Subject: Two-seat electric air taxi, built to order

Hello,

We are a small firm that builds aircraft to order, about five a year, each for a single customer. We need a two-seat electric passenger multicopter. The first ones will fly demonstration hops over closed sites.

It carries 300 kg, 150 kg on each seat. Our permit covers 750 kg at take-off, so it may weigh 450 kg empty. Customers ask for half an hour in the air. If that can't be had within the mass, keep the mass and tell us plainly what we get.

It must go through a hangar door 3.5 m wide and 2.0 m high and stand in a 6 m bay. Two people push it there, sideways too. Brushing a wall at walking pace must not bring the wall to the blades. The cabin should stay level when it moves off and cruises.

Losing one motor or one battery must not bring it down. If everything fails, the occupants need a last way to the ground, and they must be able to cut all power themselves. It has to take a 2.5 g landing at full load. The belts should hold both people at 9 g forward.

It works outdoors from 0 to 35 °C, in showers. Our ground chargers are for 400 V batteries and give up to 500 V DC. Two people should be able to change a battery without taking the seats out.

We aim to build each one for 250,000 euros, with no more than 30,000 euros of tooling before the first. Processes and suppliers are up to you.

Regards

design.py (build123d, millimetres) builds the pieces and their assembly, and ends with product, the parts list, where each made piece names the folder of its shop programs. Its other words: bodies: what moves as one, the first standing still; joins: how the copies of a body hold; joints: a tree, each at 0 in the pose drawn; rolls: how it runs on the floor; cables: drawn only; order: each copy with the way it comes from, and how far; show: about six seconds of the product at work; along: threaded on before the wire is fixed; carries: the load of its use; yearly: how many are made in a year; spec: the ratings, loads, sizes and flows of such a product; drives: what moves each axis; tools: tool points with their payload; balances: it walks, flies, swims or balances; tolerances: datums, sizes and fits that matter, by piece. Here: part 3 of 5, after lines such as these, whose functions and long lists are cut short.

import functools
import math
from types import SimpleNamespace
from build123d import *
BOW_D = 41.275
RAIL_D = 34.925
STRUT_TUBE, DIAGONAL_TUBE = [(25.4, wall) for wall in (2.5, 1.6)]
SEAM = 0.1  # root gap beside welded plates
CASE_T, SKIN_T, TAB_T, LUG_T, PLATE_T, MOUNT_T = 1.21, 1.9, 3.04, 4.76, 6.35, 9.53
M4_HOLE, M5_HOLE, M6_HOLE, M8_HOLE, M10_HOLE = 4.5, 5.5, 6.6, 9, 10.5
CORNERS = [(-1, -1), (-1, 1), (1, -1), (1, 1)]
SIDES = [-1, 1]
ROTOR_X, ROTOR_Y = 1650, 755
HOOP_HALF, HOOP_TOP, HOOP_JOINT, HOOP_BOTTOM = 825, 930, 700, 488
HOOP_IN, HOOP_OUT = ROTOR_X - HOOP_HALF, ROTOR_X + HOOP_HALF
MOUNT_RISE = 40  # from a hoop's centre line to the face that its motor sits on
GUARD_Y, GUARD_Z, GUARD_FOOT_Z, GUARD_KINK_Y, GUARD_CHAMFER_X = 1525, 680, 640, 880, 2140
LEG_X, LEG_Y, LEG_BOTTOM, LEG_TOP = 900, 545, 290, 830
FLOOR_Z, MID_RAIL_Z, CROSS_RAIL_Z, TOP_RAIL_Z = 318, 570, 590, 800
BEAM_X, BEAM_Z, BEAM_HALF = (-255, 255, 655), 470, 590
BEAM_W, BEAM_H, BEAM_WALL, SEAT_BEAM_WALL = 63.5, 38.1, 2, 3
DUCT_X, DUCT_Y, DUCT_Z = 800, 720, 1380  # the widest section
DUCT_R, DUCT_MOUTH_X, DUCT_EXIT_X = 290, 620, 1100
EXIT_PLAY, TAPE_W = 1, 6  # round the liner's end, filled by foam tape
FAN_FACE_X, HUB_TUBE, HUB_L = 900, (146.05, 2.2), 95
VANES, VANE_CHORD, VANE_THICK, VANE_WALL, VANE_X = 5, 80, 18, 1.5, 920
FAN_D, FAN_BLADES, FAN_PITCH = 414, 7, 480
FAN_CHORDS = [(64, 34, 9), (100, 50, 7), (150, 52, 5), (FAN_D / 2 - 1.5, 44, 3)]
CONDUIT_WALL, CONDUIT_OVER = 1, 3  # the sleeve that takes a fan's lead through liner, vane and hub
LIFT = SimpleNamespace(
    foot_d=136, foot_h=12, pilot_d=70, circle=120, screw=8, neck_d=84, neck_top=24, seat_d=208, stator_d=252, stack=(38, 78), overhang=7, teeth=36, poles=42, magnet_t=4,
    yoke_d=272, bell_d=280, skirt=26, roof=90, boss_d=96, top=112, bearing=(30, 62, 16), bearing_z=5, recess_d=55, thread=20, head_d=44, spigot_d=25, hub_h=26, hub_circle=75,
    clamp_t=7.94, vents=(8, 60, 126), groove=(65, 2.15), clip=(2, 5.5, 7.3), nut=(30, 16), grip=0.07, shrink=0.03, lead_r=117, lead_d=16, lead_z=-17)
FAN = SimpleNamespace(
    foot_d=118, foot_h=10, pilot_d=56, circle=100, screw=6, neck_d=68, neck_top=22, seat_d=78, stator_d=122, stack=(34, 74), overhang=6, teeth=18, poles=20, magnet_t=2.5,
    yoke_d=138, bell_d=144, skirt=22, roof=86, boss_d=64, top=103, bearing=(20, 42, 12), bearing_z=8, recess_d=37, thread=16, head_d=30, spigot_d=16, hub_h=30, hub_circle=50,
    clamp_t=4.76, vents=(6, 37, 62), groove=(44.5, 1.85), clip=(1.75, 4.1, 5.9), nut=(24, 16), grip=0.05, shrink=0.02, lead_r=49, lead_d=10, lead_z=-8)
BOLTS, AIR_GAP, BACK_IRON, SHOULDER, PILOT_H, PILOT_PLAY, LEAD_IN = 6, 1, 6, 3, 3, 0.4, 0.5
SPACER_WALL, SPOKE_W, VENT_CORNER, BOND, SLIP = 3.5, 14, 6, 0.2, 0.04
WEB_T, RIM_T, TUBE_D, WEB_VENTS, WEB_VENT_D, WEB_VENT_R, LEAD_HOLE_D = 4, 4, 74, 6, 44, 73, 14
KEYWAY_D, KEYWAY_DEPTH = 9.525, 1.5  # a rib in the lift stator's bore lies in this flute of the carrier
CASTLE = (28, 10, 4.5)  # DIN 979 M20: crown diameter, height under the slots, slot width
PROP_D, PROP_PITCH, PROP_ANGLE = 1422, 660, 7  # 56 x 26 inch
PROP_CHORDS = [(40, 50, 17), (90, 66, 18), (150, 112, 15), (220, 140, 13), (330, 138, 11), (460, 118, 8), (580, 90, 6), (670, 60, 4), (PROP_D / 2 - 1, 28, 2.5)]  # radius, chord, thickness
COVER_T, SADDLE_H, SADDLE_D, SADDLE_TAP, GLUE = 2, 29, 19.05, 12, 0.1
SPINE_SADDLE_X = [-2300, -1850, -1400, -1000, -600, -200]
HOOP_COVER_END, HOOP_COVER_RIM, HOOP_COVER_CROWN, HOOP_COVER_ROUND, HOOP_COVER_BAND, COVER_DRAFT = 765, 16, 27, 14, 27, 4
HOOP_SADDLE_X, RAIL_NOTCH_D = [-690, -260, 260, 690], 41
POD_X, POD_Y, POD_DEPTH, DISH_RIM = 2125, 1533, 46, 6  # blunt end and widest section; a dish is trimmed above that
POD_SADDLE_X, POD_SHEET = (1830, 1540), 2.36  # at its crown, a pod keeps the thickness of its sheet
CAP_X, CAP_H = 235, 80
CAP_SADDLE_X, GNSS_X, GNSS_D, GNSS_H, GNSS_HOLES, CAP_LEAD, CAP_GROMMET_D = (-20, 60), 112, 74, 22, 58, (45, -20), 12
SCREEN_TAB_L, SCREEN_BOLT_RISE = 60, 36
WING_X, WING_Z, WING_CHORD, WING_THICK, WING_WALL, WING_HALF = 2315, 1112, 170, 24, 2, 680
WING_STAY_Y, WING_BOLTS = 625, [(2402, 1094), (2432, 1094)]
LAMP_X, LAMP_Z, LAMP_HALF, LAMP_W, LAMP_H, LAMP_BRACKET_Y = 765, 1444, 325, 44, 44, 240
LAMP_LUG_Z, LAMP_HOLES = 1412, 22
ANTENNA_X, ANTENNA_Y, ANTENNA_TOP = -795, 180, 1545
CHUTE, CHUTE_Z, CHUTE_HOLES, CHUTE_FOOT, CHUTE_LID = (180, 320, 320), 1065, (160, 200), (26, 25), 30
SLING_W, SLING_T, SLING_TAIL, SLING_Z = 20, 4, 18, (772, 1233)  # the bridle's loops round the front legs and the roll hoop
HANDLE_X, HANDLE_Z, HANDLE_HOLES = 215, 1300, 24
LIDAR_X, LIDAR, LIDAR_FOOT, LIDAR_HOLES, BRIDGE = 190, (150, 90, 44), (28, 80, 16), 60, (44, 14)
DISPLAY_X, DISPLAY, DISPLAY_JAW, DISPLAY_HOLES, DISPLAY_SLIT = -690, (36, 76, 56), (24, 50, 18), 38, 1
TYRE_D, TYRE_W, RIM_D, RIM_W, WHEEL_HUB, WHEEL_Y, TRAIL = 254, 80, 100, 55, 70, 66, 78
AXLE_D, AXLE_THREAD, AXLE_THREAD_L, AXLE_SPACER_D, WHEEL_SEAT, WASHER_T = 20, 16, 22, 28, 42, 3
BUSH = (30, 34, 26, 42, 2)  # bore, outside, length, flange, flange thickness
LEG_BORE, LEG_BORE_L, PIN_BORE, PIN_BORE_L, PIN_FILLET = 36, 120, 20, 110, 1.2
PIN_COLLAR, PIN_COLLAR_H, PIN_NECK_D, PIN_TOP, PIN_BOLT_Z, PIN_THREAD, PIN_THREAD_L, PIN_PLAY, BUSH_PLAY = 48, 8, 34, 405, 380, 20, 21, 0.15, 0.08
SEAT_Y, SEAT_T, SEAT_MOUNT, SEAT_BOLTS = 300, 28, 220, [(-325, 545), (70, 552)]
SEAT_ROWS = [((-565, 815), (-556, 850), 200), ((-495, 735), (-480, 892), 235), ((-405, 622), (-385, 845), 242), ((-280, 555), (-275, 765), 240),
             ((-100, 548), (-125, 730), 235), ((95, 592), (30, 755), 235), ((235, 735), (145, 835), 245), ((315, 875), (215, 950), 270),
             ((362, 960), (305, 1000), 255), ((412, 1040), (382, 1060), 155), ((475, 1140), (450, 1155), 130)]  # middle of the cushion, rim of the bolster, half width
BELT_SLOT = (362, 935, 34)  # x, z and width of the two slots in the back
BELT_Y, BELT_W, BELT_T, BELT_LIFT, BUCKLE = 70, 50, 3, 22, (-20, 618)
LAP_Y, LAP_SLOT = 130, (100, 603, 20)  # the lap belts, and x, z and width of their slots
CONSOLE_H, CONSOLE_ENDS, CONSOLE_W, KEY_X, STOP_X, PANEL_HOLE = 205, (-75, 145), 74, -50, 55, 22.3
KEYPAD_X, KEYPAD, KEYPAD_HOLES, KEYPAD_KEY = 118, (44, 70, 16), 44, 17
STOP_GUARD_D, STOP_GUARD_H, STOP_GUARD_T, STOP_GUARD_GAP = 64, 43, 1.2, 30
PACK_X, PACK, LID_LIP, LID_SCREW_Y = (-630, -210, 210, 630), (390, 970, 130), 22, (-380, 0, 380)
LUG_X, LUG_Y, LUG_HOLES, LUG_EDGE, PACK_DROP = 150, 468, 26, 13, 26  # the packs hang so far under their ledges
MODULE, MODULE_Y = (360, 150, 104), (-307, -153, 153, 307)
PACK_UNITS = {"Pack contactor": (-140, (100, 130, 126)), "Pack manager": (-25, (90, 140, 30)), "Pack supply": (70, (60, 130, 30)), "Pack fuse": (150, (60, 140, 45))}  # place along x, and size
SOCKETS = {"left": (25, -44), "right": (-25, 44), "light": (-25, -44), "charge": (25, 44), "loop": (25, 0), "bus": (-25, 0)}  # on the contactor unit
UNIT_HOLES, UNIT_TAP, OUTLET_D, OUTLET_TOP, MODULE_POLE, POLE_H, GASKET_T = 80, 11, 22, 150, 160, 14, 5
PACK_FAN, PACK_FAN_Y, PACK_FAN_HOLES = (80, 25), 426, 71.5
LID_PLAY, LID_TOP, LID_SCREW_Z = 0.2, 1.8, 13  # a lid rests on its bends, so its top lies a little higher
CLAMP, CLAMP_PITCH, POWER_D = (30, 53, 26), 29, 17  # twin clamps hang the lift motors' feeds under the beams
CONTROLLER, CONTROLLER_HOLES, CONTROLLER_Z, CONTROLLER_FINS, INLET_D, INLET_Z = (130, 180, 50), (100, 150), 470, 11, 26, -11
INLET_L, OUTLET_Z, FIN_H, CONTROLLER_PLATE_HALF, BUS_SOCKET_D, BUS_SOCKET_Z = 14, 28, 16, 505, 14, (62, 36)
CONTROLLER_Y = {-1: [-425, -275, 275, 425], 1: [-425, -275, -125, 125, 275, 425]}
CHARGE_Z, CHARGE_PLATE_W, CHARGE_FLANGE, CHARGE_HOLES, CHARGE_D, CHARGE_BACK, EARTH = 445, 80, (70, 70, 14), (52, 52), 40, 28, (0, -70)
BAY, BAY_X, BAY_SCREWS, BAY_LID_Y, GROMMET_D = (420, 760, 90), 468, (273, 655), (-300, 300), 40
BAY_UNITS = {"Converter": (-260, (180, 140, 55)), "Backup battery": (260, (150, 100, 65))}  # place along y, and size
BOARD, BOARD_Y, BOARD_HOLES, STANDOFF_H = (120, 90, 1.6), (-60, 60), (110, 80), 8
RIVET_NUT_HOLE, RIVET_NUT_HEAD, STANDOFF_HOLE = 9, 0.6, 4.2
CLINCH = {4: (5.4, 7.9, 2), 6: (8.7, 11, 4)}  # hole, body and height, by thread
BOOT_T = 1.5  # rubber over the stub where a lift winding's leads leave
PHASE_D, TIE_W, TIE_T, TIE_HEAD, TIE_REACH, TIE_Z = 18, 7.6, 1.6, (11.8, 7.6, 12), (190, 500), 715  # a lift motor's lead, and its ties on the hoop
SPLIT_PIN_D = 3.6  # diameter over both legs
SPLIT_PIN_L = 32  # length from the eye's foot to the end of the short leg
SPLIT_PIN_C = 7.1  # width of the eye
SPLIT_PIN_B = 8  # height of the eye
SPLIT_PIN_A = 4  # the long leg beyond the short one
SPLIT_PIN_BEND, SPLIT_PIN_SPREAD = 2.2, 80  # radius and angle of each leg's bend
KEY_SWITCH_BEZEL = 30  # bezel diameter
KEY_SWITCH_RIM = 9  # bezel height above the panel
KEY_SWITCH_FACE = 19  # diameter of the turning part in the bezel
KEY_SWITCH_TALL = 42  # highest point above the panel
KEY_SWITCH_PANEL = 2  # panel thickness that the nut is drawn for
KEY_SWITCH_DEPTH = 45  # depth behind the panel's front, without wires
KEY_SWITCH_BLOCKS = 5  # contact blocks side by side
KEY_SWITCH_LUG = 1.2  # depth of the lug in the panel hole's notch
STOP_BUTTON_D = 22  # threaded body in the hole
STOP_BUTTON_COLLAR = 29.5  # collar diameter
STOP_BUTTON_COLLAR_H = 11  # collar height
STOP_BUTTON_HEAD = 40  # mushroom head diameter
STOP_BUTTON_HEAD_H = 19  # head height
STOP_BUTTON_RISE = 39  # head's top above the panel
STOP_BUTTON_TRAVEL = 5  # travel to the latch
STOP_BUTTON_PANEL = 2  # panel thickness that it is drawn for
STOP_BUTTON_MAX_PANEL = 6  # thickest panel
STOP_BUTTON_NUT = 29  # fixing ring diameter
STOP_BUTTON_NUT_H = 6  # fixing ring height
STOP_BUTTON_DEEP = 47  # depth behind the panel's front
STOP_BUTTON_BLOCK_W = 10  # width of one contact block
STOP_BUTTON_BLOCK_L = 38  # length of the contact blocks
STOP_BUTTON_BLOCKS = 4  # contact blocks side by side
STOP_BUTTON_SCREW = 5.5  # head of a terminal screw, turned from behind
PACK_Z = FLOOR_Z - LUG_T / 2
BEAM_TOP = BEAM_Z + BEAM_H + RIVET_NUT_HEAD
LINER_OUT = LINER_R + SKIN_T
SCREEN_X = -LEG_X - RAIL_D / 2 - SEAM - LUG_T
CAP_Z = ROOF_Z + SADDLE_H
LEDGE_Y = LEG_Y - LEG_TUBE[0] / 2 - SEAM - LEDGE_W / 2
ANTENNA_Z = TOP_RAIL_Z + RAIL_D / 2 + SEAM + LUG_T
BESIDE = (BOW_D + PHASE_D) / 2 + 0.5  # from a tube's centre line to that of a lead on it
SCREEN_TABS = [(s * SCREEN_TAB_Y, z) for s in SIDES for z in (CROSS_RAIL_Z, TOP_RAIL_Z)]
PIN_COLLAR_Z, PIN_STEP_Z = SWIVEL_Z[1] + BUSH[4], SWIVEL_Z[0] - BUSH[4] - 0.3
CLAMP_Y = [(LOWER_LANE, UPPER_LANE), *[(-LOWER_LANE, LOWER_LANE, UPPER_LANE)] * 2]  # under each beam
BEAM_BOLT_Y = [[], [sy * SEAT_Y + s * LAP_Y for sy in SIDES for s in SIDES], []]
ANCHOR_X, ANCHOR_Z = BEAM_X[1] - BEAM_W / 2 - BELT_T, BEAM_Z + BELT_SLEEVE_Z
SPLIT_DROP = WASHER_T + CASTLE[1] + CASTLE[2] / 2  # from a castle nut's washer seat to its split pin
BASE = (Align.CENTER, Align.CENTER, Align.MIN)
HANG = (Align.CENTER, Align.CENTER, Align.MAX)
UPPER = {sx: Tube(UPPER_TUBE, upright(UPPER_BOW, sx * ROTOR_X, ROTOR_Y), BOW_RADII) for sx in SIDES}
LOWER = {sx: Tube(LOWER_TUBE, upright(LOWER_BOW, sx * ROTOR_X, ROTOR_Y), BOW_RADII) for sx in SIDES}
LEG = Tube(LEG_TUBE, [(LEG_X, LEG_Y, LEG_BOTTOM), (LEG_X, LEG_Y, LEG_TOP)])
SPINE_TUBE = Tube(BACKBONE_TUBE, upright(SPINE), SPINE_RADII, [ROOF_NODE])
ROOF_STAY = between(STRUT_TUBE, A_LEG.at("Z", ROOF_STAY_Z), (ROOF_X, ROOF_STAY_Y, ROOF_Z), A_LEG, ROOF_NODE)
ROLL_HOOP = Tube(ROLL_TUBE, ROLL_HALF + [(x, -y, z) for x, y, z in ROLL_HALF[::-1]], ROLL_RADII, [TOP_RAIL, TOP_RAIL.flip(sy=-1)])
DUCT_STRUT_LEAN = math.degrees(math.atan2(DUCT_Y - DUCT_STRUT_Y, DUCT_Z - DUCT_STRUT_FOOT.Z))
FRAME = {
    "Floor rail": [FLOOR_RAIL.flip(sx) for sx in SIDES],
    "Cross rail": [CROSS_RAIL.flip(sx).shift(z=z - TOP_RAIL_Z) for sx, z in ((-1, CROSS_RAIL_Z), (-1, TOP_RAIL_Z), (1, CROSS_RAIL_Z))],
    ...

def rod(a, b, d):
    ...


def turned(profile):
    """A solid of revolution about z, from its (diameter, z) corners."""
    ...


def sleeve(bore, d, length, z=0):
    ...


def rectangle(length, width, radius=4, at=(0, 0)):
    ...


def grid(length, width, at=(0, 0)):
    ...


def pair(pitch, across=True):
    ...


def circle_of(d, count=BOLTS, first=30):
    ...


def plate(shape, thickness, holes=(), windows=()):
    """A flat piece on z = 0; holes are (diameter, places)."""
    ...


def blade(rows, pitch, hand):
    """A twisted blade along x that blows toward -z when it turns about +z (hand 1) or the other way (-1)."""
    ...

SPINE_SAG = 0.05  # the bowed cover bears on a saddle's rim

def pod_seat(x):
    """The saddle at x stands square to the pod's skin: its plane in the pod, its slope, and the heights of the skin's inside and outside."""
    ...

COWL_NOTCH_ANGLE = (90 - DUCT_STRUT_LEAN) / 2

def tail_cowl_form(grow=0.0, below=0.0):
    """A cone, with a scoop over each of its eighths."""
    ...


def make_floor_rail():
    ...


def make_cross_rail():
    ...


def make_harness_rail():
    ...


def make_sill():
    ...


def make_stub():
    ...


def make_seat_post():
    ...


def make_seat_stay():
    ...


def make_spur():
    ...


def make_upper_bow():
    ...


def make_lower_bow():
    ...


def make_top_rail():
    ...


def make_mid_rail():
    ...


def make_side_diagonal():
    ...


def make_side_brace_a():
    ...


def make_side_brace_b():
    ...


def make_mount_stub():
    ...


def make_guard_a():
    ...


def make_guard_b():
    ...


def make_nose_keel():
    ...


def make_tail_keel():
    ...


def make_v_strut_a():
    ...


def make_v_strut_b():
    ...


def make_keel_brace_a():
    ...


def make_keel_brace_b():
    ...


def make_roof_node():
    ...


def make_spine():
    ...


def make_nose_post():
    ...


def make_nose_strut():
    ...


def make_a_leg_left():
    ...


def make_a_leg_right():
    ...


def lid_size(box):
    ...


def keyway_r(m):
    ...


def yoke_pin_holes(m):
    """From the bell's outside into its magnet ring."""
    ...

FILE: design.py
# ================================================================ Bought units

def stator_core(m):
    low, high = m.stack
    with BuildPart() as core:
        with BuildSketch(Plane.XY.offset(low)):
            Circle(m.stator_d / 2)
            Circle(m.stator_d / 2 - 2, mode=Mode.SUBTRACT)
            with PolarLocations(m.stator_d / 2, m.teeth, 180 / m.teeth):
                Rectangle(8, 3, mode=Mode.SUBTRACT)  # slot openings
            Circle(m.seat_d / 2 + BACK_IRON)
            with PolarLocations((m.seat_d + m.stator_d) / 4 + 1, m.teeth):
                Rectangle((m.stator_d - m.seat_d) / 2 - 4, tooth_width(m))
            Circle(m.seat_d / 2, mode=Mode.SUBTRACT)
            if m is LIFT:
                with Locations((keyway_r(m), 0)):
                    Circle((KEYWAY_D - BOND) / 2)
        extrude(amount=high - low)
    return core.part


def tooth_width(m):
    return round(0.45 * math.pi * (m.seat_d + 2 * BACK_IRON) / m.teeth)


def stator_winding(m):
    """A coil on each tooth, the ring that links them, and the stub where the leads leave."""
    low, high = m.stack
    inner, outer = m.seat_d / 2 + BACK_IRON + 0.5, m.stator_d / 2 - 3
    width = 2 * inner * math.tan(math.pi / m.teeth) - 1
    with BuildPart() as coil:
        with BuildSketch(Plane.YZ.offset(inner)):
            with Locations((0, (low + high) / 2)):
                RectangleRounded(width, high - low + 2 * m.overhang, width / 3)
                Rectangle(tooth_width(m), high - low, mode=Mode.SUBTRACT)
        extrude(amount=outer - inner)
    with BuildPart() as winding:
        add(sleeve(2 * inner + 4, 2 * outer - 4, 3, low - m.overhang - 2))
        with PolarLocations(0, m.teeth):
            add(coil.part)
        with Locations((-m.lead_r, 0, m.lead_z)):
            Cylinder(m.lead_d / 2, low - m.overhang - m.lead_z - 1, align=BASE)
    return winding.part


def lead_boot(m):
    """A rubber cup over a winding's stub, with a window where the sleeved lead joins it."""
    outside, bottom, top = m.lead_d + 2 * BOOT_T, m.lead_z - BOOT_T, m.stack[0] - m.overhang - 3
    with BuildPart() as boot:
        add(turned([(0, bottom), (outside, bottom), (outside, top), (m.lead_d, top), (m.lead_d, m.lead_z), (0, m.lead_z)]))
        with BuildSketch(Plane.YZ.offset(0.5 - m.lead_d / 2)):
            with Locations((0, BESIDE - MOUNT_RISE)):
                Circle(PHASE_D / 2 + 0.5)
        extrude(amount=-2 * BOOT_T, mode=Mode.SUBTRACT)
    return Pos(-m.lead_r, 0, 0) * boot.part


def make_fan_lead_boot():
    """It covers the fan winding's socket where that passes the carrier's foot and the fan plate."""
    return Pos(-FAN.lead_r, 0, 0) * sleeve(FAN.lead_d, FAN.lead_d + 2 * BOOT_T, FAN.stack[0] - FAN.overhang - 3 - FAN.lead_z, FAN.lead_z)


def make_lead_sleeve():
    start = HUB_TUBE[0] / 2 - HUB_TUBE[1] - CONDUIT_OVER
    return sleeve(LEAD_HOLE_D - 2 * CONDUIT_WALL, LEAD_HOLE_D, LINER_OUT + CONDUIT_OVER - start, start)


def make_cowl_tape():
    """Squeezed between the liner and the tail cowl's end."""
    with BuildPart() as tape:
        add(sleeve(2 * LINER_OUT, 2 * DUCT_R, TAPE_W, DUCT_EXIT_X - DUCT_X - TAPE_W))
        add(tail_cowl_form(), mode=Mode.INTERSECT)
    return tape.part


def magnet_ring(m):
    low, high = m.stack
    bore = m.stator_d / 2 + AIR_GAP
    with BuildPart() as ring:
        with BuildSketch(Plane.XY.offset(low)):
            Circle(m.yoke_d / 2)
            Circle(bore, mode=Mode.SUBTRACT)
            with PolarLocations(bore, m.poles):
                Rectangle(2 * m.magnet_t, 3, mode=Mode.SUBTRACT)  # between two magnets
        extrude(amount=high - low)
        for hole in yoke_pin_holes(m):
            add(rod(*hole), mode=Mode.SUBTRACT)
    return ring.part


def bearing_ring(m, outer):
    bore, d, width = m.bearing
    middle = bore + 0.32 * (d - bore)
    return sleeve(middle + 0.2, d, width) if outer else sleeve(bore, middle, width)


def circlip(m):
    """DIN 472, sprung into its groove."""
    thick, back, lug = m.clip
    outer = m.groove[0] / 2
    with BuildPart() as ring:
        with BuildSketch():
            Circle(outer)
            with Locations((0, -0.2 * back)):
                Circle(outer - 0.8 * back, mode=Mode.SUBTRACT)
            with Locations((0, lug / 2 - outer + 1.5)):
                Rectangle(17, lug - 1)
            Circle(outer, mode=Mode.INTERSECT)
            Rectangle(7, 2 * outer, align=(Align.CENTER, Align.MAX), mode=Mode.SUBTRACT)
            with Locations(*[(s * 6, lug / 2 - outer + 1.7) for s in SIDES]):
                Circle(1.25, mode=Mode.SUBTRACT)
        extrude(amount=thick)
    return ring.part


def rotor(m, hub_d, rows, pitch, blades, hand):
    """A hub about z = 0 and its blades."""
    with BuildPart() as part:
        Cylinder(hub_d / 2, m.hub_h)
        with PolarLocations(0, blades):
            add(blade(rows, pitch, hand))
        Cylinder(m.spigot_d / 2, 2 * m.hub_h, mode=Mode.SUBTRACT)
        with Locations(*circle_of(m.hub_circle)):
            Cylinder(m.screw / 2 + 0.25, 2 * m.hub_h, mode=Mode.SUBTRACT)
    return part.part


def make_propeller(hand):
    return rotor(LIFT, LIFT.boss_d, PROP_CHORDS, PROP_PITCH, 2, hand)


def make_fan_rotor(hand):
    return rotor(FAN, FAN.bell_d, FAN_CHORDS, FAN_PITCH, FAN_BLADES, hand)


def make_tyre():
    middle, tall = (TYRE_D + RIM_D) / 4, (TYRE_D - RIM_D) / 2
    with BuildPart() as tyre:
        with BuildSketch(Plane.XZ):
            with Locations((middle, 0)):
                RectangleRounded(tall, TYRE_W, 0.44 * tall)
            with Locations((RIM_D / 2 + 8, 0)):
                Rectangle(16, RIM_W)
            with Locations((middle, 0)):
                RectangleRounded(tall - 12, TYRE_W - 10, 0.38 * tall, mode=Mode.SUBTRACT)
            with Locations(*[(RIM_D / 2 + 4, s * RIM_W) for s in SIDES]):
                Rectangle(16, RIM_W, mode=Mode.SUBTRACT)  # room for the rim's flanges
            with Locations((RIM_D / 2, 0)):
                Rectangle(30, RIM_W - 26, mode=Mode.SUBTRACT)
        revolve(axis=Axis.Z)
    return tyre.part


def make_wheel_rim():
    half = [(WHEEL_SEAT, WHEEL_HUB / 2 - 1), (WHEEL_SEAT + 6, WHEEL_HUB / 2 - 1), (WHEEL_SEAT + 6, 2), (RIM_D - 5, 2),
            (RIM_D - 5, RIM_W / 2 + 2.5), (RIM_D + 22, RIM_W / 2 + 2.5), (RIM_D + 22, RIM_W / 2), (RIM_D, RIM_W / 2)]
    with BuildPart() as rim:
        add(turned(half + [(d, -z) for d, z in half[::-1]]))
        with BuildSketch():
            with PolarLocations(RIM_D * 0.38, 4, 45):
                RegularPolygon(7, 6)  # the bolts that join its halves
        extrude(amount=9, both=True)
    return rim.part


def make_wheel_bearings():
    half = [(AXLE_D, WHEEL_HUB / 2), (AXLE_D + 7, WHEEL_HUB / 2), (AXLE_D + 7, WHEEL_HUB / 2 - 1), (WHEEL_SEAT, WHEEL_HUB / 2 - 1), (WHEEL_SEAT, WHEEL_HUB / 2 - 13), (AXLE_D + 5, WHEEL_HUB / 2 - 13)]
    return turned(half + [(d, -z) for d, z in half[::-1]])


def make_bush():
    bore, d, length, flange, thick = BUSH
    return turned([(bore, thick - PIN_FILLET), (bore + 2 * PIN_FILLET, thick), (flange, thick), (flange, 0), (d, 0), (d, thick - length), (bore, thick - length)])


def tube_plug(tube):
    """Its ribs are drawn as the bore leaves them"""
    bore = tube.d - 2 * tube.wall
    return turned([(0, 5), (tube.d - 4, 5), (tube.d, 2), (tube.d, 0), (bore, 0), (bore, -14), (bore - 4, -14), (bore - 4, 1), (0, 1)])


def beam_plug(wall):
    with BuildPart() as plug:
        with BuildSketch():
            RectangleRounded(BEAM_W, BEAM_H, 2 * wall)
        extrude(amount=4)
        with BuildSketch():
            RectangleRounded(BEAM_W - 2 * wall, BEAM_H - 2 * wall, wall)
            Rectangle(BEAM_W - 2 * wall - 4, BEAM_H - 2 * wall - 4, mode=Mode.SUBTRACT)
        extrude(amount=-12)
    return plug.part


def seat_section(row):
    """A slice of the padded shell: a U from bolster to bolster."""
    (x0, z0), (x1, z1), half = row
    floor, rise = Vector(x0, 0, z0), Vector(x1 - x0, 0, z1 - z0)
    spot = lambda y, share, out=0: floor + rise * share - rise.normalized() * out + Vector(0, y, 0)
    inside = [(0.42 * half, 0.02, 0), (0.68 * half, 0.2, 0), (half - SEAT_T - 22, 0.6, 0), (half - SEAT_T - 6, 0.93, 0)]
    outside = [(half - SEAT_T / 2, 1, 0), (half, 0.9, 0), (half - 17, 0.55, 0), (0.68 * half + 20, 0.17, 0.7 * SEAT_T), (0.45 * half, 0.02, SEAT_T)]
    side = inside + outside
    points = [spot(0, 0), *(spot(*p) for p in side), spot(0, 0, SEAT_T), *(spot(-y, share, out) for y, share, out in side[::-1])]
    return Wire([Edge.make_spline(points, periodic=True, parameters=list(range(len(points) + 1)))])


def make_seat():
    with BuildPart() as seat:
        add(Solid.make_loft([seat_section(row) for row in SEAT_ROWS]))
        for x, z in SEAT_BOLTS:
            add(rod((x, -SEAT_MOUNT, z), (x, SEAT_MOUNT, z), 44))
            for s in SIDES:
                add(rod((x, s * SEAT_MOUNT, z), (x, s * (SEAT_MOUNT - 22), z), 8), mode=Mode.SUBTRACT)
        for (x, z, width), y in ((BELT_SLOT, BELT_Y), (LAP_SLOT, LAP_Y)):
            with BuildSketch(Plane((x, 0, z), x_dir=(0, 1, 0), z_dir=(1, 0, -1))):
                with Locations(*pair(2 * y, False)):
                    SlotOverall(BELT_W + width, width)
            extrude(amount=2 * SEAT_T, both=True, mode=Mode.SUBTRACT)
    return seat.part


def make_harness():
    """From the buckle, the shoulder belts run through the seat's back and round the harness rail, and the lap belts through its pan to steel plates on the middle beam."""
    through = lambda slot, reach: [(slot[0] + s * reach, slot[1] - s * reach) for s in SIDES]
    cushion = [(x - BELT_LIFT, z + BELT_LIFT) for (x, z), *_ in SEAT_ROWS[5:8]]
    shoulder = [BUCKLE, *cushion, *through(BELT_SLOT, BELT_LIFT), (LEG_X, TOP_RAIL_Z + RAIL_D / 2)]
    lap = [BUCKLE, *through(LAP_SLOT, 36), (ANCHOR_X + BELT_T / 2, BEAM_TOP), (ANCHOR_X + BELT_T / 2, BEAM_Z + 4)]
    with BuildPart() as belts:
        for path, middle in ((shoulder, BELT_Y), (lap, LAP_Y)):
            with BuildSketch(*[Plane.XZ.offset(s * middle) for s in SIDES]):
                with BuildLine():
                    Polyline(path)
                    offset(amount=BELT_T / 2, side=Side.BOTH)
                make_face()
                if path is shoulder:
                    with Locations((LEG_X, TOP_RAIL_Z)):
                        Circle(RAIL_D / 2 + BELT_T)
                        Circle(RAIL_D / 2, mode=Mode.SUBTRACT)
            extrude(amount=BELT_W / 2, both=True)
        with Locations((BUCKLE[0], 0, BUCKLE[1])):
            Box(BELT_W, 2 * LAP_Y + BELT_W, 5)
            Cylinder(36, 20)
        for s in SIDES:
            add(rod((ANCHOR_X - 1, s * LAP_Y, ANCHOR_Z), (BEAM_X[1], s * LAP_Y, ANCHOR_Z), M10_HOLE), mode=Mode.SUBTRACT)
    return belts.part


def sling(tube_d):
    """The end of a bridle strap, choked round a tube that runs along z."""
    with BuildPart() as loop:
        with BuildSketch():
            Circle(tube_d / 2 + SLING_T)
            Rectangle(tube_d / 2 + SLING_TAIL, 2 * SLING_T, align=(Align.MIN, Align.CENTER))
            Circle(tube_d / 2, mode=Mode.SUBTRACT)
        extrude(amount=SLING_W / 2, both=True)
    return loop.part


def unit(size, holes, d, radius=6):
    """A cased unit that stands on z = 0, with blind tapped holes in its base."""
    with BuildPart() as case:
        Box(*size, align=BASE)
        fillet(case.edges().filter_by(Axis.Z), radius)
        chamfer(case.edges().group_by(Axis.Z)[-1], 2)
        for hole in holes:
            with Locations(hole):
                Cylinder(d / 2, UNIT_TAP, align=BASE, mode=Mode.SUBTRACT)
    return case.part


def make_controller():
    """Its back on z = 0, y up; the DC inlet and the two CAN sockets point through the plate, the motor leads leave below."""
    width, height, depth = CONTROLLER
    with BuildPart() as controller:
        add(unit(CONTROLLER, grid(*CONTROLLER_HOLES), 5))
        with Locations((0, 0, depth)):
            with GridLocations((width - 16) / CONTROLLER_FINS, 0, CONTROLLER_FINS, 1):
                Box(7, height, 2 * FIN_H, mode=Mode.SUBTRACT)
        add(rod((0, INLET_Z, 0), (0, INLET_Z, -INLET_L), INLET_D))
        for y in BUS_SOCKET_Z:
            add(rod((0, y, 0), (0, y, -INLET_L), BUS_SOCKET_D))
        add(rod((0, -height / 2, OUTLET_Z), (0, -height / 2 - INLET_L, OUTLET_Z), OUTLET_D))
    return controller.part


def make_charge_inlet():
    """Its flange on z = 0; the socket, under its cap, points up."""
    with BuildPart() as inlet:
        add(unit(CHARGE_FLANGE, grid(*CHARGE_HOLES), 5))
        Cylinder(CHARGE_D / 2 + 4, CHARGE_FLANGE[2] + CHARGE_BACK, align=BASE)
        Cylinder(CHARGE_D / 2, CHARGE_BACK, align=HANG)
    return inlet.part


def make_cell_module():
    with BuildPart() as module:
        Box(*MODULE, align=BASE)
        fillet(module.edges().filter_by(Axis.Z), 5)
        with Locations((0, 0, MODULE[2])):
            with GridLocations(MODULE[0] / 10, 0, 9, 1):
                Box(2, MODULE[1], 4, mode=Mode.SUBTRACT)  # between cell groups
                with Locations((0, 0, -MODULE[2] / 2)):
                    Box(4, MODULE[1], MODULE[2] - 20, mode=Mode.SUBTRACT)  # air channels
            with Locations(*[(s * MODULE_POLE, 0) for s in SIDES]):
                Cylinder(8, POLE_H, align=BASE)  # insulated plug-in poles
    return module.part


def make_pack_unit(name):
    size = PACK_UNITS[name][1]
    with BuildPart() as part:
        add(unit(size, pair(UNIT_HOLES), 5))
        if name == "Pack contactor":
            with Locations(*[(x, y, size[2]) for x, y in SOCKETS.values()]):
                Cylinder(OUTLET_D / 2, OUTLET_TOP - size[2], align=BASE)  # sockets that reach through the lid
    return part.part


def make_socket_gasket():
    """At its free thickness; the pack's lid squeezes it by a third against the contactor unit."""
    length, width, _ = PACK_UNITS["Pack contactor"][1]
    return plate(rectangle(length - 6, width - 6), GASKET_T, [(OUTLET_D, list(SOCKETS.values()))])


def make_pack_fan():
    """It blows down through the floor that it stands on; its blades are drawn fast to the frame"""
    side, height = PACK_FAN
    with BuildPart() as fan:
        add(unit((side, side, height), grid(PACK_FAN_HOLES, PACK_FAN_HOLES), 4, 4))
        add(sleeve(0.4 * side, side - 5, height), mode=Mode.SUBTRACT)
        with PolarLocations(0.32 * side, 7):
            with Locations(Location((0, 0, height / 2), (30, 0, 0))):
                Box(0.32 * side, 1.2, 0.6 * height)
    return fan.part


def make_cable_clamp():
    """Both halves, closed; the cables run along x."""
    with BuildPart() as clamp:
        add(plate(rectangle(*CLAMP[:2], 2), CLAMP[2], [(M6_HOLE, [(0, 0)])]))
        with Locations(*[(x, y, CLAMP[2] / 2) for x, y in pair(CLAMP_PITCH)]):
            Cylinder(POWER_D / 2, CLAMP[0], rotation=(0, 90, 0), mode=Mode.SUBTRACT)
    return clamp.part


def make_keypad():
    with BuildPart() as keypad:
        add(unit(KEYPAD, pair(KEYPAD_HOLES), 5))
        with BuildSketch(Plane.XY.offset(KEYPAD[2])):
            with GridLocations(0, KEYPAD_KEY + 4, 1, 3):
                RectangleRounded(1.5 * KEYPAD_KEY, KEYPAD_KEY, 4)
        extrude(amount=2)
    return keypad.part


def display_jaw(hole, depth):
    """Half of the clamp round a roof stay, which runs along x."""
    with BuildPart() as jaw:
        add(Pos(0, 0, DISPLAY_SLIT / 2) * plate(rectangle(*DISPLAY_JAW[:2]), DISPLAY_JAW[2] - DISPLAY_SLIT / 2))
        Cylinder(ROOF_STAY.d / 2, DISPLAY_JAW[0], rotation=(0, 90, 0), mode=Mode.SUBTRACT)
        with Locations(*pair(DISPLAY_HOLES)):
            Cylinder(hole / 2, depth, align=BASE, mode=Mode.SUBTRACT)
    return jaw.part


def make_display():
    with BuildPart() as display:
        with Locations((0, 0, DISPLAY_JAW[2])):
            Box(*DISPLAY, align=BASE)
        fillet(display.edges().filter_by(Axis.X), 8)
        with Locations((DISPLAY[0] / 2, 0, DISPLAY_JAW[2] + DISPLAY[2] / 2)):
            Box(3, DISPLAY[1] - 12, DISPLAY[2] - 12, mode=Mode.SUBTRACT)  # the screen
        add(display_jaw(5, DISPLAY_JAW[2] - 4))
    return display.part

def make_bay_unit(name):
    return unit(BAY_UNITS[name][1], pair(UNIT_HOLES, False), 5)


def make_height_sensor():
    with BuildPart() as sensor:
        with Locations((0, 0, LIDAR_FOOT[2])):
            add(unit(LIDAR, [], 5))
        Box(*LIDAR_FOOT, align=BASE)
        with Locations(*pair(LIDAR_HOLES)):
            Cylinder(5 / 2, UNIT_TAP, align=BASE, mode=Mode.SUBTRACT)
        with Locations(*[(x, y, LIDAR_FOOT[2] + LIDAR[2]) for x, y in pair(LIDAR_HOLES, False)]):
            Cylinder(20, 4, mode=Mode.SUBTRACT)  # lenses
    return sensor.part


def make_parachute():
    """Its feet stand on z = 0; the lid, through which it fires, lies toward y."""
    depth, width, height = CHUTE
    with BuildPart() as case:
        with BuildSketch(Plane.XZ):
            with Locations((0, CHUTE_FOOT[1] + depth / 2)):
                RectangleRounded(width, depth, 35)
        extrude(amount=height / 2, both=True)
        fillet(case.faces().filter_by(Plane.XZ).edges(), 20)
        with BuildSketch(Plane.XZ.offset(CHUTE_LID - height / 2)):  # the lid's seam
            with Locations((0, CHUTE_FOOT[1] + depth / 2)):
                Rectangle(width + 2, depth + 2)
                RectangleRounded(width - 4, depth - 4, 33, mode=Mode.SUBTRACT)
        extrude(amount=3, mode=Mode.SUBTRACT)
        with Locations(*grid(*CHUTE_HOLES)):
            Cylinder(CHUTE_FOOT[0] / 2, CHUTE_FOOT[1], align=BASE)
            Cylinder(6 / 2, UNIT_TAP, align=BASE, mode=Mode.SUBTRACT)
    return case.part


def make_release_handle():
    """Its base lies on z = 0; y is up."""
    with BuildPart() as handle:
        add(unit((48, 26, 22), pair(HANDLE_HOLES, False), 5, 4))
        add(rod((0, -8, 11), (20, -40, 11), 10))
        add(rod((12, -30, 11), (62, -110, 11), 30))
    return handle.part


def make_light_bar():
    with BuildPart() as lamp:
        Box(LAMP_W, 2 * LAMP_HALF, LAMP_H)
        fillet(lamp.edges().filter_by(Axis.Y), 10)
        with Locations((-LAMP_W / 2, 0, 0)):
            with GridLocations(0, LAMP_HALF / 4, 1, 7):
                Box(4, 4, LAMP_H, mode=Mode.SUBTRACT)  # between its eight lenses
        for s in SIDES:
            with Locations((0, s * (LAMP_BRACKET_Y + 7), LAMP_LUG_Z - LAMP_Z + 4)):
                Box(LAMP_W - 4, 14, 26)
            for x, _ in pair(LAMP_HOLES, False):
                add(rod((x, s * LAMP_BRACKET_Y, LAMP_LUG_Z - LAMP_Z), (x, s * (LAMP_BRACKET_Y + UNIT_TAP), LAMP_LUG_Z - LAMP_Z), 5), mode=Mode.SUBTRACT)
    return lamp.part


def make_antenna():
    top = ANTENNA_TOP - ANTENNA_Z
    return turned([(0, -16), (8, -16), (8, 0), (22, 0), (20, 35), (10, 45), (8, top - 115), (20, top - 105), (20, top), (0, top)])


def make_gnss_receiver():
    with BuildPart() as puck:
        Cylinder(GNSS_D / 2, GNSS_H, align=BASE)
        fillet(puck.edges().group_by(Axis.Z)[-1], 9)
        with Locations(*pair(GNSS_HOLES)):
            Cylinder(2, 9, align=BASE, mode=Mode.SUBTRACT)
    return puck.part


def make_stop_button_body():
    with BuildPart() as body:
        Cylinder(STOP_BUTTON_COLLAR / 2, STOP_BUTTON_COLLAR_H, align=(Align.CENTER, Align.CENTER, Align.MIN))
        fillet(body.edges().group_by(Axis.Z)[-1], 1.2)
        Cylinder(STOP_BUTTON_D / 2, STOP_BUTTON_MAX_PANEL + STOP_BUTTON_NUT_H + 2, rotation=(180, 0, 0), align=(Align.CENTER, Align.CENTER, Align.MIN))
        with Locations((0, 0, STOP_BUTTON_COLLAR_H)):
            Cylinder(0.41 * STOP_BUTTON_D + 0.15, 2 * STOP_BUTTON_TRAVEL + 2, mode=Mode.SUBTRACT)  # the head's stem slides here
    return body.part


def make_stop_button_head():
    with BuildPart() as head:
        with Locations((0, 0, STOP_BUTTON_RISE - STOP_BUTTON_HEAD_H / 2)):
            Cylinder(STOP_BUTTON_HEAD / 2, STOP_BUTTON_HEAD_H)
        fillet(head.edges().group_by(Axis.Z)[-1], 0.5 * STOP_BUTTON_HEAD_H)
        fillet(head.edges().group_by(Axis.Z)[0], 1.5)
        with Locations((0, 0, STOP_BUTTON_COLLAR_H - 0.8)):
            Cylinder(0.41 * STOP_BUTTON_D, STOP_BUTTON_RISE - STOP_BUTTON_COLLAR_H - 2, align=(Align.CENTER, Align.CENTER, Align.MIN))
        with BuildSketch(Plane.XY.offset(STOP_BUTTON_RISE)):  # arrows that show the way to turn
            for a in (0, 120, 240):
                SlotArc(CenterArc((0, 0), 0.19 * STOP_BUTTON_HEAD, a, 60), 0.035 * STOP_BUTTON_HEAD)
                with Locations(Location((0.19 * STOP_BUTTON_HEAD * math.cos(math.radians(a)), 0.19 * STOP_BUTTON_HEAD * math.sin(math.radians(a)), 0), (0, 0, a + 30))):
                    RegularPolygon(0.07 * STOP_BUTTON_HEAD, 3)
        extrude(amount=-0.7, mode=Mode.SUBTRACT)
    return head.part


def make_stop_button_nut():
    with BuildPart() as nut:
        with Locations((0, 0, -STOP_BUTTON_PANEL - STOP_BUTTON_NUT_H / 2)):
            Cylinder(STOP_BUTTON_NUT / 2, STOP_BUTTON_NUT_H)
            with PolarLocations(STOP_BUTTON_NUT / 2, 12):
                Cylinder(0.05 * STOP_BUTTON_NUT, STOP_BUTTON_NUT_H, mode=Mode.SUBTRACT)
            Cylinder(STOP_BUTTON_D / 2, STOP_BUTTON_NUT_H, mode=Mode.SUBTRACT)
    return nut.part


def make_stop_button_contacts():
    top = -STOP_BUTTON_MAX_PANEL - STOP_BUTTON_NUT_H - 2
    with BuildPart() as contacts:
        with Locations((0, 0, top - 3)):
            Box(STOP_BUTTON_BLOCKS * STOP_BUTTON_BLOCK_W, STOP_BUTTON_COLLAR, 6)  # coupling on the body's end
        fillet(contacts.edges().filter_by(Axis.Z), 2)
        with Locations((0, 0, (top - 6 - STOP_BUTTON_DEEP) / 2)):
            with GridLocations(STOP_BUTTON_BLOCK_W, 0, STOP_BUTTON_BLOCKS, 1):
                Box(STOP_BUTTON_BLOCK_W - 0.3, STOP_BUTTON_BLOCK_L, STOP_BUTTON_DEEP + top - 6)
        with GridLocations(STOP_BUTTON_BLOCK_W, STOP_BUTTON_BLOCK_L, STOP_BUTTON_BLOCKS, 2):
            with Locations((0, 0, 8 - STOP_BUTTON_DEEP)):
                Box(4.5, 12, 4.5, mode=Mode.SUBTRACT)  # the wire goes in at the block's end
        with GridLocations(STOP_BUTTON_BLOCK_W, STOP_BUTTON_BLOCK_L - 10, STOP_BUTTON_BLOCKS, 2):
            with Locations((0, 0, -STOP_BUTTON_DEEP)):
                Cylinder(STOP_BUTTON_SCREW / 2 + 0.5, 6, mode=Mode.SUBTRACT)
            with Locations((0, 0, 2.2 - STOP_BUTTON_DEEP)):
                Cylinder(STOP_BUTTON_SCREW / 2, 2.4)  # terminal screw, sunk
            with Locations((0, 0, 1 - STOP_BUTTON_DEEP)):
                Box(STOP_BUTTON_SCREW, 1, 1.6, mode=Mode.SUBTRACT)
    return contacts.part


def make_stop_button_guard():
    """A cup against knocks, open fore and aft for the fingers that twist the head free."""
    with BuildPart() as guard:
        add(sleeve(PANEL_HOLE, STOP_GUARD_D, STOP_GUARD_T))
        add(sleeve(STOP_GUARD_D - 6, STOP_GUARD_D, STOP_GUARD_H))
        with Locations((0, 0, STOP_GUARD_H / 3)):
            Box(STOP_GUARD_D, STOP_GUARD_GAP, STOP_GUARD_H, align=BASE, mode=Mode.SUBTRACT)
    return guard.part


def make_key_switch_head():
    with BuildPart() as head:
        with Locations((0, 0, KEY_SWITCH_RIM / 2)):
            Cylinder(KEY_SWITCH_BEZEL / 2, KEY_SWITCH_RIM)
        chamfer(head.edges().group_by(Axis.Z)[-1], 1.5)
        with Locations((0, 0, -8)):
            Cylinder(11, 16)  # M22 barrel through the panel
        with Locations((0, 11.5, 0)):
            Box(3, 2.4, KEY_SWITCH_LUG, align=HANG)  # lug that sits in the hole's notch
        with Locations((0, 0, KEY_SWITCH_RIM / 2 + 1)):
            Cylinder(KEY_SWITCH_FACE / 2 + 0.15, KEY_SWITCH_RIM - 2, mode=Mode.SUBTRACT)  # pocket for the turning part
        with Locations((0, 0, -9)):
            Cylinder(8, 14, mode=Mode.SUBTRACT)
        with Locations((0, 0, -16)):
            Box(3, KEY_SWITCH_BEZEL, 3, align=BASE, mode=Mode.SUBTRACT)  # notch that clocks the contacts' carrier
    return head.part


def make_key_switch_nut():
    with BuildPart() as nut:
        with Locations((0, 0, -KEY_SWITCH_PANEL - 2.5)):
            Cylinder(14.3, 5)
            Cylinder(11, 5, mode=Mode.SUBTRACT)
            with PolarLocations(14.6, 12):
                Cylinder(1.2, 5, mode=Mode.SUBTRACT)  # grips for the ring spanner
    return nut.part


def make_key_switch_lock():
    with BuildPart() as lock:
        with Locations((0, 0, KEY_SWITCH_RIM / 2 + 1.75)):
            Cylinder(KEY_SWITCH_FACE / 2, KEY_SWITCH_RIM - 0.5)
        chamfer(lock.edges().group_by(Axis.Z)[-1], 0.6)
        with Locations((0, 0, (KEY_SWITCH_RIM + KEY_SWITCH_TALL) / 2 - 6)):
            Box(2, 8, KEY_SWITCH_TALL - KEY_SWITCH_RIM - 12)  # the key's blade
        with BuildSketch(Plane.YZ):
            with Locations((0, KEY_SWITCH_TALL - 10)):
                RectangleRounded(24, 20, 7)
            with Locations((0, KEY_SWITCH_TALL - 5)):
                Circle(2.5, mode=Mode.SUBTRACT)  # for a key ring
        extrude(amount=1, both=True)
    return lock.part


def make_key_switch_contacts():
    deep = KEY_SWITCH_DEPTH - 20
    with BuildPart() as block:
        with Locations((0, 0, -16)):
            Box(KEY_SWITCH_BLOCKS * STOP_BUTTON_BLOCK_W, 34, 8)  # carrier, clamped on the barrel
        with Locations((0, 0, -14)):
            Cylinder(11.05, 4, mode=Mode.SUBTRACT)
        with Locations((0, 0, -16)):
            Box(2.9, KEY_SWITCH_BEZEL, 2.5, align=BASE)  # its rib in the barrel's notch
        with GridLocations(STOP_BUTTON_BLOCK_W, 0, KEY_SWITCH_BLOCKS, 1):
            with Locations((0, 0, -20 - deep / 2)):
                Box(STOP_BUTTON_BLOCK_W - 0.3, 40, deep)
            with Locations(*[(x, y, -KEY_SWITCH_DEPTH) for x, y in pair(30)]):
                Cylinder(3.3, 8, mode=Mode.SUBTRACT)
                with Locations((0, 0, 3)):
                    Cylinder(2.9, 2)  # terminal screws
                with Locations((0, 0, 2)):
                    Box(5, 0.8, 1.2, mode=Mode.SUBTRACT)
            with Locations(*[(x, y, 8 - KEY_SWITCH_DEPTH) for x, y in pair(40)]):
                Box(5, 8, 4, mode=Mode.SUBTRACT)  # wire entries
    return block.part


def grommet(hole, panel, lip):
    """It sits in sheet that lies on z = 0; its lips stand so far over the hole's edge on both sides."""
    bore, d = hole - 2 * lip, hole + 2 * lip
    return turned([(bore, -2), (d, -2), (d, 0), (hole, 0), (hole, panel), (d, panel), (d, panel + 2), (bore, panel + 2)])


def make_cable_tie():
    """Drawn tight round a bow, which runs along z, and the lead that lies beside it on +x; its tail is cut off."""
    big, small = BOW_D / 2, PHASE_D / 2 + 2
    cos = (big - small) / BESIDE
    sin = math.sqrt(1 - cos ** 2)
    with BuildPart() as tie:
        with BuildSketch():
            for grow, mode in ((TIE_T, Mode.ADD), (0, Mode.SUBTRACT)):
                flank = [((big + grow) * cos, (big + grow) * sin), (BESIDE + (small + grow) * cos, (small + grow) * sin)]
                Polygon(*[(x, -y) for x, y in flank], *flank[::-1], align=None, mode=mode)
                Circle(big + grow, mode=mode)
                with Locations((BESIDE, 0)):
                    Circle(small + grow, mode=mode)
        extrude(amount=TIE_W / 2, both=True)
        with Locations((BESIDE + small + (TIE_T + TIE_HEAD[1]) / 2, 0)):
            Box(TIE_HEAD[1], TIE_HEAD[0], TIE_HEAD[2])
    return tie.part


# ================================================================ Standard fasteners

def hexagon(flats):
    with BuildSketch() as sketch:
        RegularPolygon(flats / 2, 6, major_radius=False)
    return sketch.sketch


def screw(d, length, head_d, head_h, crown_d, key):
    with BuildPart() as part:
        add(turned([(0, -length), (0.8 * d, -length), (d, 0.1 * d - length), (d, 0), (head_d, 0), (head_d, max(head_h - (head_d - crown_d) / 2, 0.15 * head_h)), (crown_d, head_h), (0, head_h)]))
        with BuildSketch(Plane.XY.offset(head_h)):
            add(hexagon(key))
        extrude(amount=-0.55 * head_h, mode=Mode.SUBTRACT)
    return part.part


def cap_screw(d, length):
    """ISO 4762."""
    head, key = {3: (5.5, 2.5), 4: (7, 3), 5: (8.5, 4), 6: (10, 5), 8: (13, 6), 10: (16, 8)}[d]
    return screw(d, length, head, d, 0.9 * head, key)


def button_screw(d, length):
    """ISO 7380."""
    head, key = {4: (7.6, 2.5), 5: (9.5, 3), 6: (10.5, 4), 8: (14, 5)}[d]
    return screw(d, length, head, 0.55 * d, 0.5 * head, key)


def tapping_screw(length):
    with BuildPart() as part:
        add(turned([(0, -length), (0.8, -length), (4.2, 3.4 - length), (4.2, 0), (8, 0), (8, 2), (5.2, 3.5), (0, 3.5)]))
        with Locations((0, 0, 3.5)):
            Box(4, 0.9, 4, mode=Mode.SUBTRACT)
            Box(0.9, 4, 4, mode=Mode.SUBTRACT)
    return part.part


def nut(d, flats, height, collar=0):
    """A hexagon nut; a collar holds a nylon ring."""
    with BuildPart() as part:
        extrude(hexagon(flats), amount=height)
        if collar:
            Cylinder(0.47 * flats, height + collar, align=BASE)
        Cylinder(d / 2, height + collar, align=BASE, mode=Mode.SUBTRACT)
    return part.part


def make_castle_nut():
    crown, under, slot = CASTLE
    with BuildPart() as part:
        add(nut(LIFT.thread, LIFT.nut[0], under))
        add(sleeve(LIFT.thread, crown, LIFT.nut[1]))
        with Locations((0, 0, under)):
            with PolarLocations(crown / 2, 6):
                Box(crown / 2, slot, under, align=BASE, mode=Mode.SUBTRACT)
    return part.part


def make_split_pin():
    """ISO 1234, from its eye's foot down, with its legs spread behind the castle nut's crown."""
    gap = 0.01 * SPLIT_PIN_D  # half the play between the legs
    r = (SPLIT_PIN_C - SPLIT_PIN_D) / 2 + gap  # inside of the eye
    h = SPLIT_PIN_B - SPLIT_PIN_C / 2  # its centre
    r_foot = (h * h + gap * gap - r * r) / (2 * (r - gap))
    x, z = (r_foot + gap) * r / (r_foot + r), r_foot * h / (r_foot + r)
    with BuildPart() as pin:
        for side, length in ((1, SPLIT_PIN_L + SPLIT_PIN_A), (-1, SPLIT_PIN_L)):
            with BuildSketch() as section:  # half-round wire, the flat inside
                Circle(SPLIT_PIN_D / 2)
                with Locations((side * (gap - SPLIT_PIN_D), 0)):
                    Rectangle(2 * SPLIT_PIN_D, 2 * SPLIT_PIN_D, mode=Mode.SUBTRACT)
            with BuildLine(Plane.XZ):
                shank = Line((side * gap, 0), (side * gap, -CASTLE[0]))
                bend = JernArc(shank @ 1, shank % 1, SPLIT_PIN_BEND, side * SPLIT_PIN_SPREAD)
                Line(bend @ 1, bend @ 1 + (bend % 1) * (length - shank.length - bend.length))
            sweep(section.sketch)
        with BuildLine(Plane.XZ):
            foot = TangentArc((-gap, 0), (-x, z), tangent=(0, 1))
            eye = TangentArc((-x, z), (x, z), tangent=foot % 1)
            TangentArc((x, z), (gap, 0), tangent=eye % 1)
        sweep(section.sketch)
    return pin.part


def dowel(d, length):
    """ISO 2338, from z = 0 up."""
    return turned([(0, 0), (0.8 * d, 0), (d, 0.1 * d), (d, length - 0.1 * d), (0.8 * d, length), (0, length)])


def washer(d):
    """ISO 7089."""
    return sleeve(*{10: (10.5, 20, 2), 16: (17, 30, WASHER_T), 20: (21, 37, WASHER_T)}[d])


def make_rivet_nut():
    return turned([(7.2, RIVET_NUT_HEAD), (9.9, RIVET_NUT_HEAD), (9.9, 0), (RIVET_NUT_HOLE, 0), (RIVET_NUT_HOLE, -13.9), (6, -13.9), (6, -7.4), (7.2, -7.4)])


def clinch_nut(d):
    hole, body, height = CLINCH[d]
    return turned([(d, height), (body, height), (body, 0), (hole, 0), (hole, -0.9), (d, -0.9)])


def make_standoff():
    return sleeve(3, STANDOFF_HOLE, STANDOFF_H)


# ================================================================ Places

def facing(origin, z, x=None):
    """A place whose z axis points this way."""
    return Location(Plane(origin, z_dir=z) if x is None else Plane(origin, x_dir=x, z_dir=z))


def placed(piece, places):
    return [getattr(place, "place", place) * piece for place in places]


def far_ends(tubes):
    return [facing(tube.points[-1], tube.points[-1] - tube.points[-2]) for tube in tubes]


def each(places, *inner):
    """Every inner place within every outer one."""
    return [place * spot for place in places for spot in inner]


def spots(points, z=0.0, flip=False):
    return [Pos(x, y, z) * (FLIP if flip else Pos()) for x, y in points]


FLIP = Rot(180, 0, 0)
UP, DOWN, AFT, FORE = (0, 0, 1), (0, 0, -1), (1, 0, 0), (-1, 0, 0)

# Each lift motor, upper before lower: its corner, the way it points, and its sense of turning seen from above.
LIFT_UNITS = [(sx, sy, way, sx * sy * way) for sx, sy in CORNERS for way in (-1, 1)]
LIFTS = [facing((sx * ROTOR_X, sy * ROTOR_Y, (HOOP_TOP if way < 0 else HOOP_BOTTOM) + way * MOUNT_RISE), (0, 0, way), (sx, 0, 0)) for sx, sy, way, _ in LIFT_UNITS]
LIFT_ROTORS = [place * Rot(0, 0, PROP_ANGLE) for place in LIFTS]
PROPELLERS = {hand: [place * Pos(0, 0, LIFT.top + LIFT.hub_h / 2) * (FLIP if way < 0 else Pos()) for place, (*_, way, sense) in zip(LIFT_ROTORS, LIFT_UNITS) if sense == hand] for hand in SIDES}
FANS = [facing((FAN_FACE_X, sy * DUCT_Y, DUCT_Z), FORE, DOWN) for sy in SIDES]
FAN_HUB_Z = FAN.top + FAN.hub_h


def in_ducts(x, way=AFT):
    """On both fans' axes at x, with the piece's own x pointing down."""
    return [facing((x, sy * DUCT_Y, DUCT_Z), way, DOWN) for sy in SIDES]


def cowls(way, gap=1.9 * GLUE):
    lean = math.radians(DUCT_STRUT_LEAN + COWL_NOTCH_ANGLE)
    return [facing((DUCT_X + way[0] * gap / 2, sy * DUCT_Y, DUCT_Z), way, (0, -sy * math.sin(lean), -math.cos(lean))) for sy in SIDES]


def on_tube(tube, x, out=None):
    """A saddle's place on a tube at x; it faces up from the tube, or the way out."""
    point, way = tube.nearest(tube.at("X", x))
    return facing(point, out or way.cross(Vector(0, 1, 0)), way)


def ties(sx, sy, way):
    """The places of the ties that hold a lift motor's lead on the inside of its bow."""
    bow = (UPPER if way < 0 else LOWER)[sx].flip(sy=sy)
    seats = [bow.nearest(bow.at("X", sx * (ROTOR_X - reach))) for reach in TIE_REACH]
    places = [facing(point, along, along.cross(Vector(0, way, 0))) for point, along in seats]
    return places + [facing((sx * HOOP_IN, sy * ROTOR_Y, TIE_Z), UP, (sx, 0, 0))] * (way < 0)


VANE_PLACES = each(in_ducts(VANE_X), *[Rot(0, 0, k * 360 / VANES) * facing((HUB_TUBE[0] / 2 + SEAM, 0, 0), AFT, UP) for k in range(VANES)])
HOOP_COVERS = [facing((sx * ROTOR_X, sy * (ROTOR_Y - HOOP_COVER_RIM), 0), (0, sy, 0), (-sy, 0, 0)) for sx, sy in CORNERS]
SPINE_SADDLES = [on_tube(SPINE_TUBE, x) for x in (*SPINE_SADDLE_X, *CAP_SADDLE_X)]
HOOP_SADDLES = [on_tube(UPPER[sx].flip(sy=sy), sx * ROTOR_X + x, (0, sy, 0)) for sx, sy in CORNERS for x in HOOP_SADDLE_X]
TIES = [(k, tie) for k, (sx, sy, way, _) in enumerate(LIFT_UNITS) for tie in ties(sx, sy, way)]
PODS = [facing((sx * POD_X, sy * POD_Y, GUARD_Z), (0, sy, 0), (-sx, 0, 0)) for sx, sy in CORNERS]
POD_SEATS = [pod_seat(x) for x in POD_SADDLE_X]
POD_SADDLES = [each(PODS, Location(seat.plane)) for seat in POD_SEATS]
COVER_SCREWS = (each(SPINE_SADDLES[:len(SPINE_SADDLE_X)], Pos(0, 0, SADDLE_H + SPINE_SAG + COVER_T)) + each(HOOP_SADDLES, Pos(0, 0, SADDLE_H + COVER_T))
                + each(PODS, *[Location(seat.plane.offset(seat.skin)) for seat in POD_SEATS]))
CAP_PLATE = facing((CAP_X, 0, CAP_Z), UP, FORE)
GNSS = CAP_PLATE * Pos(CAP_X - GNSS_X, 0, SKIN_T)
CASTORS = [Pos(sx * LEG_X, sy * LEG_Y, 0) for sx, sy in CORNERS]
PIN_BOLTS = [facing((sx * (LEG_X + LEG.d / 2), sy * LEG_Y, PIN_BOLT_Z), (sx, 0, 0)) for sx, sy in CORNERS]
AXLE_ENDS = each(CASTORS, *[facing((TRAIL, 0, TYRE_D / 2), (0, s, 0)) for s in SIDES])
WHEELS = each(AXLE_ENDS, Pos(0, 0, WHEEL_Y))
BULKHEADS = {sx: facing((sx * (LEG_X + SKIN_T / 2), 0, CONTROLLER_Z), (sx, 0, 0), (0, sx, 0)) for sx in SIDES}
CONTROLLERS = [BULKHEADS[sx] * Pos(sx * y, 0, 0) for sx in SIDES for y in CONTROLLER_Y[sx]]
CHARGE_INLET = facing((0, LEG_Y + LUG_T / 2, CHARGE_Z), (0, 1, 0), FORE)
EARTH_BOLT = CHARGE_INLET * Pos(*EARTH, 0)
PACKS = [Pos(x, 0, PACK_Z - PACK_DROP) * Rot(0, 0, 180 * (x == PACK_X[-1])) for x in PACK_X]  # the last is turned, so that no socket lies under a beam or the bay
PACK_LEDGES = each(PACKS, *[Pos(sx * LUG_X, sy * LEDGE_Y, PACK_DROP) * Rot(0, 0, 90 - 90 * sy) for sx, sy in CORNERS])
BRIDGE_LEDGES = [Pos(LIDAR_X, sy * (LEDGE_Y + SEAM), PACK_Z - LUG_T) for sy in SIDES]
LEDGES = PACK_LEDGES + BRIDGE_LEDGES
CLAMPS = spots([(x, y) for x, lanes in zip(BEAM_X, CLAMP_Y) for y in lanes], BEAM_Z - RIVET_NUT_HEAD, True)
PACK_UNIT_PLACES = {name: each(PACKS, Pos(x, 0, CASE_T)) for name, (x, _) in PACK_UNITS.items()}
BAY_PLACE = Pos(BAY_X, 0, BEAM_TOP)
BAY_UNIT_PLACES = {name: BAY_PLACE * Pos(0, y, CASE_T) for name, (y, _) in BAY_UNITS.items()}
BEAM_ENDS = [facing((x, s * BEAM_HALF, BEAM_Z + BEAM_H / 2), (0, s, 0), AFT) for x in BEAM_X for s in SIDES]
SEATS = [Pos(0, sy * SEAT_Y, 0) for sy in SIDES]
CONSOLE = Pos(BEAM_X[0], 0, BEAM_Z + BEAM_H + CONSOLE_H)
KEY_SWITCH, KEYPAD_PLACE = CONSOLE * Pos(KEY_X, 0, LUG_T), CONSOLE * Pos(KEYPAD_X, 0, LUG_T)
STOP_BUTTON = CONSOLE * Pos(STOP_X, 0, LUG_T + STOP_GUARD_T)
BELT_BOLTS = [facing((ANCHOR_X, y, ANCHOR_Z), FORE) for y in BEAM_BOLT_Y[1]]
LEFT_STAY = ROOF_STAY.flip(sy=-1)
DISPLAY_PLACE = on_tube(LEFT_STAY, DISPLAY_X)
FRONT_SLINGS = [facing((-LEG_X, sy * LEG_Y, SLING_Z[0]), UP, AFT) for sy in SIDES]
REAR_SLINGS = [facing(point, way, way.cross(Vector(-1, 0, 0)) * -1) for point, way in (ROLL_HOOP.nearest(ROLL_HOOP.at("Z", SLING_Z[1], nth)) for nth in (1, 0))]
CASTLE_SEATS = each(LIFTS, Pos(0, 0, LIFT.bearing_z) * FLIP) + each(CASTORS, Pos(0, 0, PIN_STEP_Z) * FLIP)
SPLIT_PINS = each(CASTLE_SEATS, facing((-CASTLE[0] / 2, 0, SPLIT_DROP), FORE, (0, 1, 0)))
YOKE_PIN_PLACES = each(LIFT_ROTORS, *[facing(end, start - end) for start, end, _ in yoke_pin_holes(LIFT)])
SCREEN_BOLTS = [facing((SCREEN_X, y, z + SCREEN_BOLT_RISE), FORE) for y, z in SCREEN_TABS]
WING = facing((WING_X, 0, WING_Z), (0, -1, 0), AFT)
WING_BOLT_PLACES = [facing((x, sy * (WING_STAY_Y + PLATE_T / 2), z), (0, sy, 0)) for sy in SIDES for x, z in WING_BOLTS]
CHUTE_PLACE = facing((LEG_X + STRUT_TUBE[0] / 2 + SEAM + TAB_T, 0, CHUTE_Z), AFT, (0, 1, 0))
HANDLE = facing((HANDLE_X, -PLATE_T / 2, HANDLE_Z), (0, -1, 0), AFT)
LIDAR_PLACE = Pos(LIDAR_X, 0, PACK_Z - PACK_DROP - LUG_T - SKIN_T) * FLIP
ANTENNA = Pos(ANTENNA_X, ANTENNA_Y, ANTENNA_Z)


def lid_screws(box, across):
    return [facing((s * lid_size(box)[0] / 2, y, box[2] + LID_TOP - LID_SCREW_Z), (s, 0, 0)) for s in SIDES for y in across]


LID_SCREWS = each(PACKS, *lid_screws(PACK, LID_SCREW_Y)) + each([BAY_PLACE], *lid_screws(BAY, BAY_LID_Y))


def bearing_places(m, places, gap):
    return each(places, Pos(0, 0, m.bearing_z), Pos(0, 0, m.bearing_z + m.bearing[2] + gap))


def spacer_places(m, places):
    return each(places, Pos(0, 0, m.bearing_z + m.bearing[2]))


if __name__ == "__main__":
    assembly = Compound(children=[
        *placed(make_floor_rail(), FRAME["Floor rail"]),  # Floor rail
        *placed(make_cross_rail(), FRAME["Cross rail"]),  # Cross rail
        *placed(make_harness_rail(), FRAME["Harness rail"]),  # Harness rail
        *placed(make_sill(), FRAME["Sill"]),  # Sill
        *placed(make_stub(), FRAME["Stub"]),  # Stub
        *placed(make_seat_post(), FRAME["Seat post"]),  # Seat post
        *placed(make_seat_stay(), FRAME["Seat stay"]),  # Seat stay
        *placed(make_spur(), FRAME["Spur"]),  # Spur
        *placed(make_upper_bow(), FRAME["Upper bow"]),  # Upper bow
        *placed(make_lower_bow(), FRAME["Lower bow"]),  # Lower bow
        *placed(make_top_rail(), FRAME["Top rail"]),  # Top rail
        *placed(make_mid_rail(), FRAME["Mid rail"]),  # Mid rail
        *placed(make_side_diagonal(), FRAME["Side diagonal"]),  # Side diagonal
        *placed(make_side_brace_a(), FRAME["Side brace A"]),  # Side brace A
        *placed(make_side_brace_b(), FRAME["Side brace B"]),  # Side brace B
        *placed(make_mount_stub(), FRAME["Mount stub"]),  # Mount stub
        *placed(make_guard_a(), FRAME["Guard A"]),  # Guard A
        *placed(make_guard_b(), FRAME["Guard B"]),  # Guard B
        *placed(make_nose_keel(), FRAME["Nose keel"]),  # Nose keel
        *placed(make_tail_keel(), FRAME["Tail keel"]),  # Tail keel
        *placed(make_v_strut_a(), FRAME["V strut A"]),  # V strut A
        *placed(make_v_strut_b(), FRAME["V strut B"]),  # V strut B
        *placed(make_keel_brace_a(), FRAME["Keel brace A"]),  # Keel brace A
        *placed(make_keel_brace_b(), FRAME["Keel brace B"]),  # Keel brace B
        *placed(make_roof_node(), FRAME["Roof node"]),  # Roof node
        *placed(make_spine(), FRAME["Spine"]),  # Spine
        *placed(make_nose_post(), FRAME["Nose post"]),  # Nose post
        *placed(make_nose_strut(), FRAME["Nose strut"]),  # Nose strut
        *placed(make_a_leg_left(), FRAME["A leg left"]),  # A leg left
        *placed(make_a_leg_right(), FRAME["A leg right"]),  # A leg right
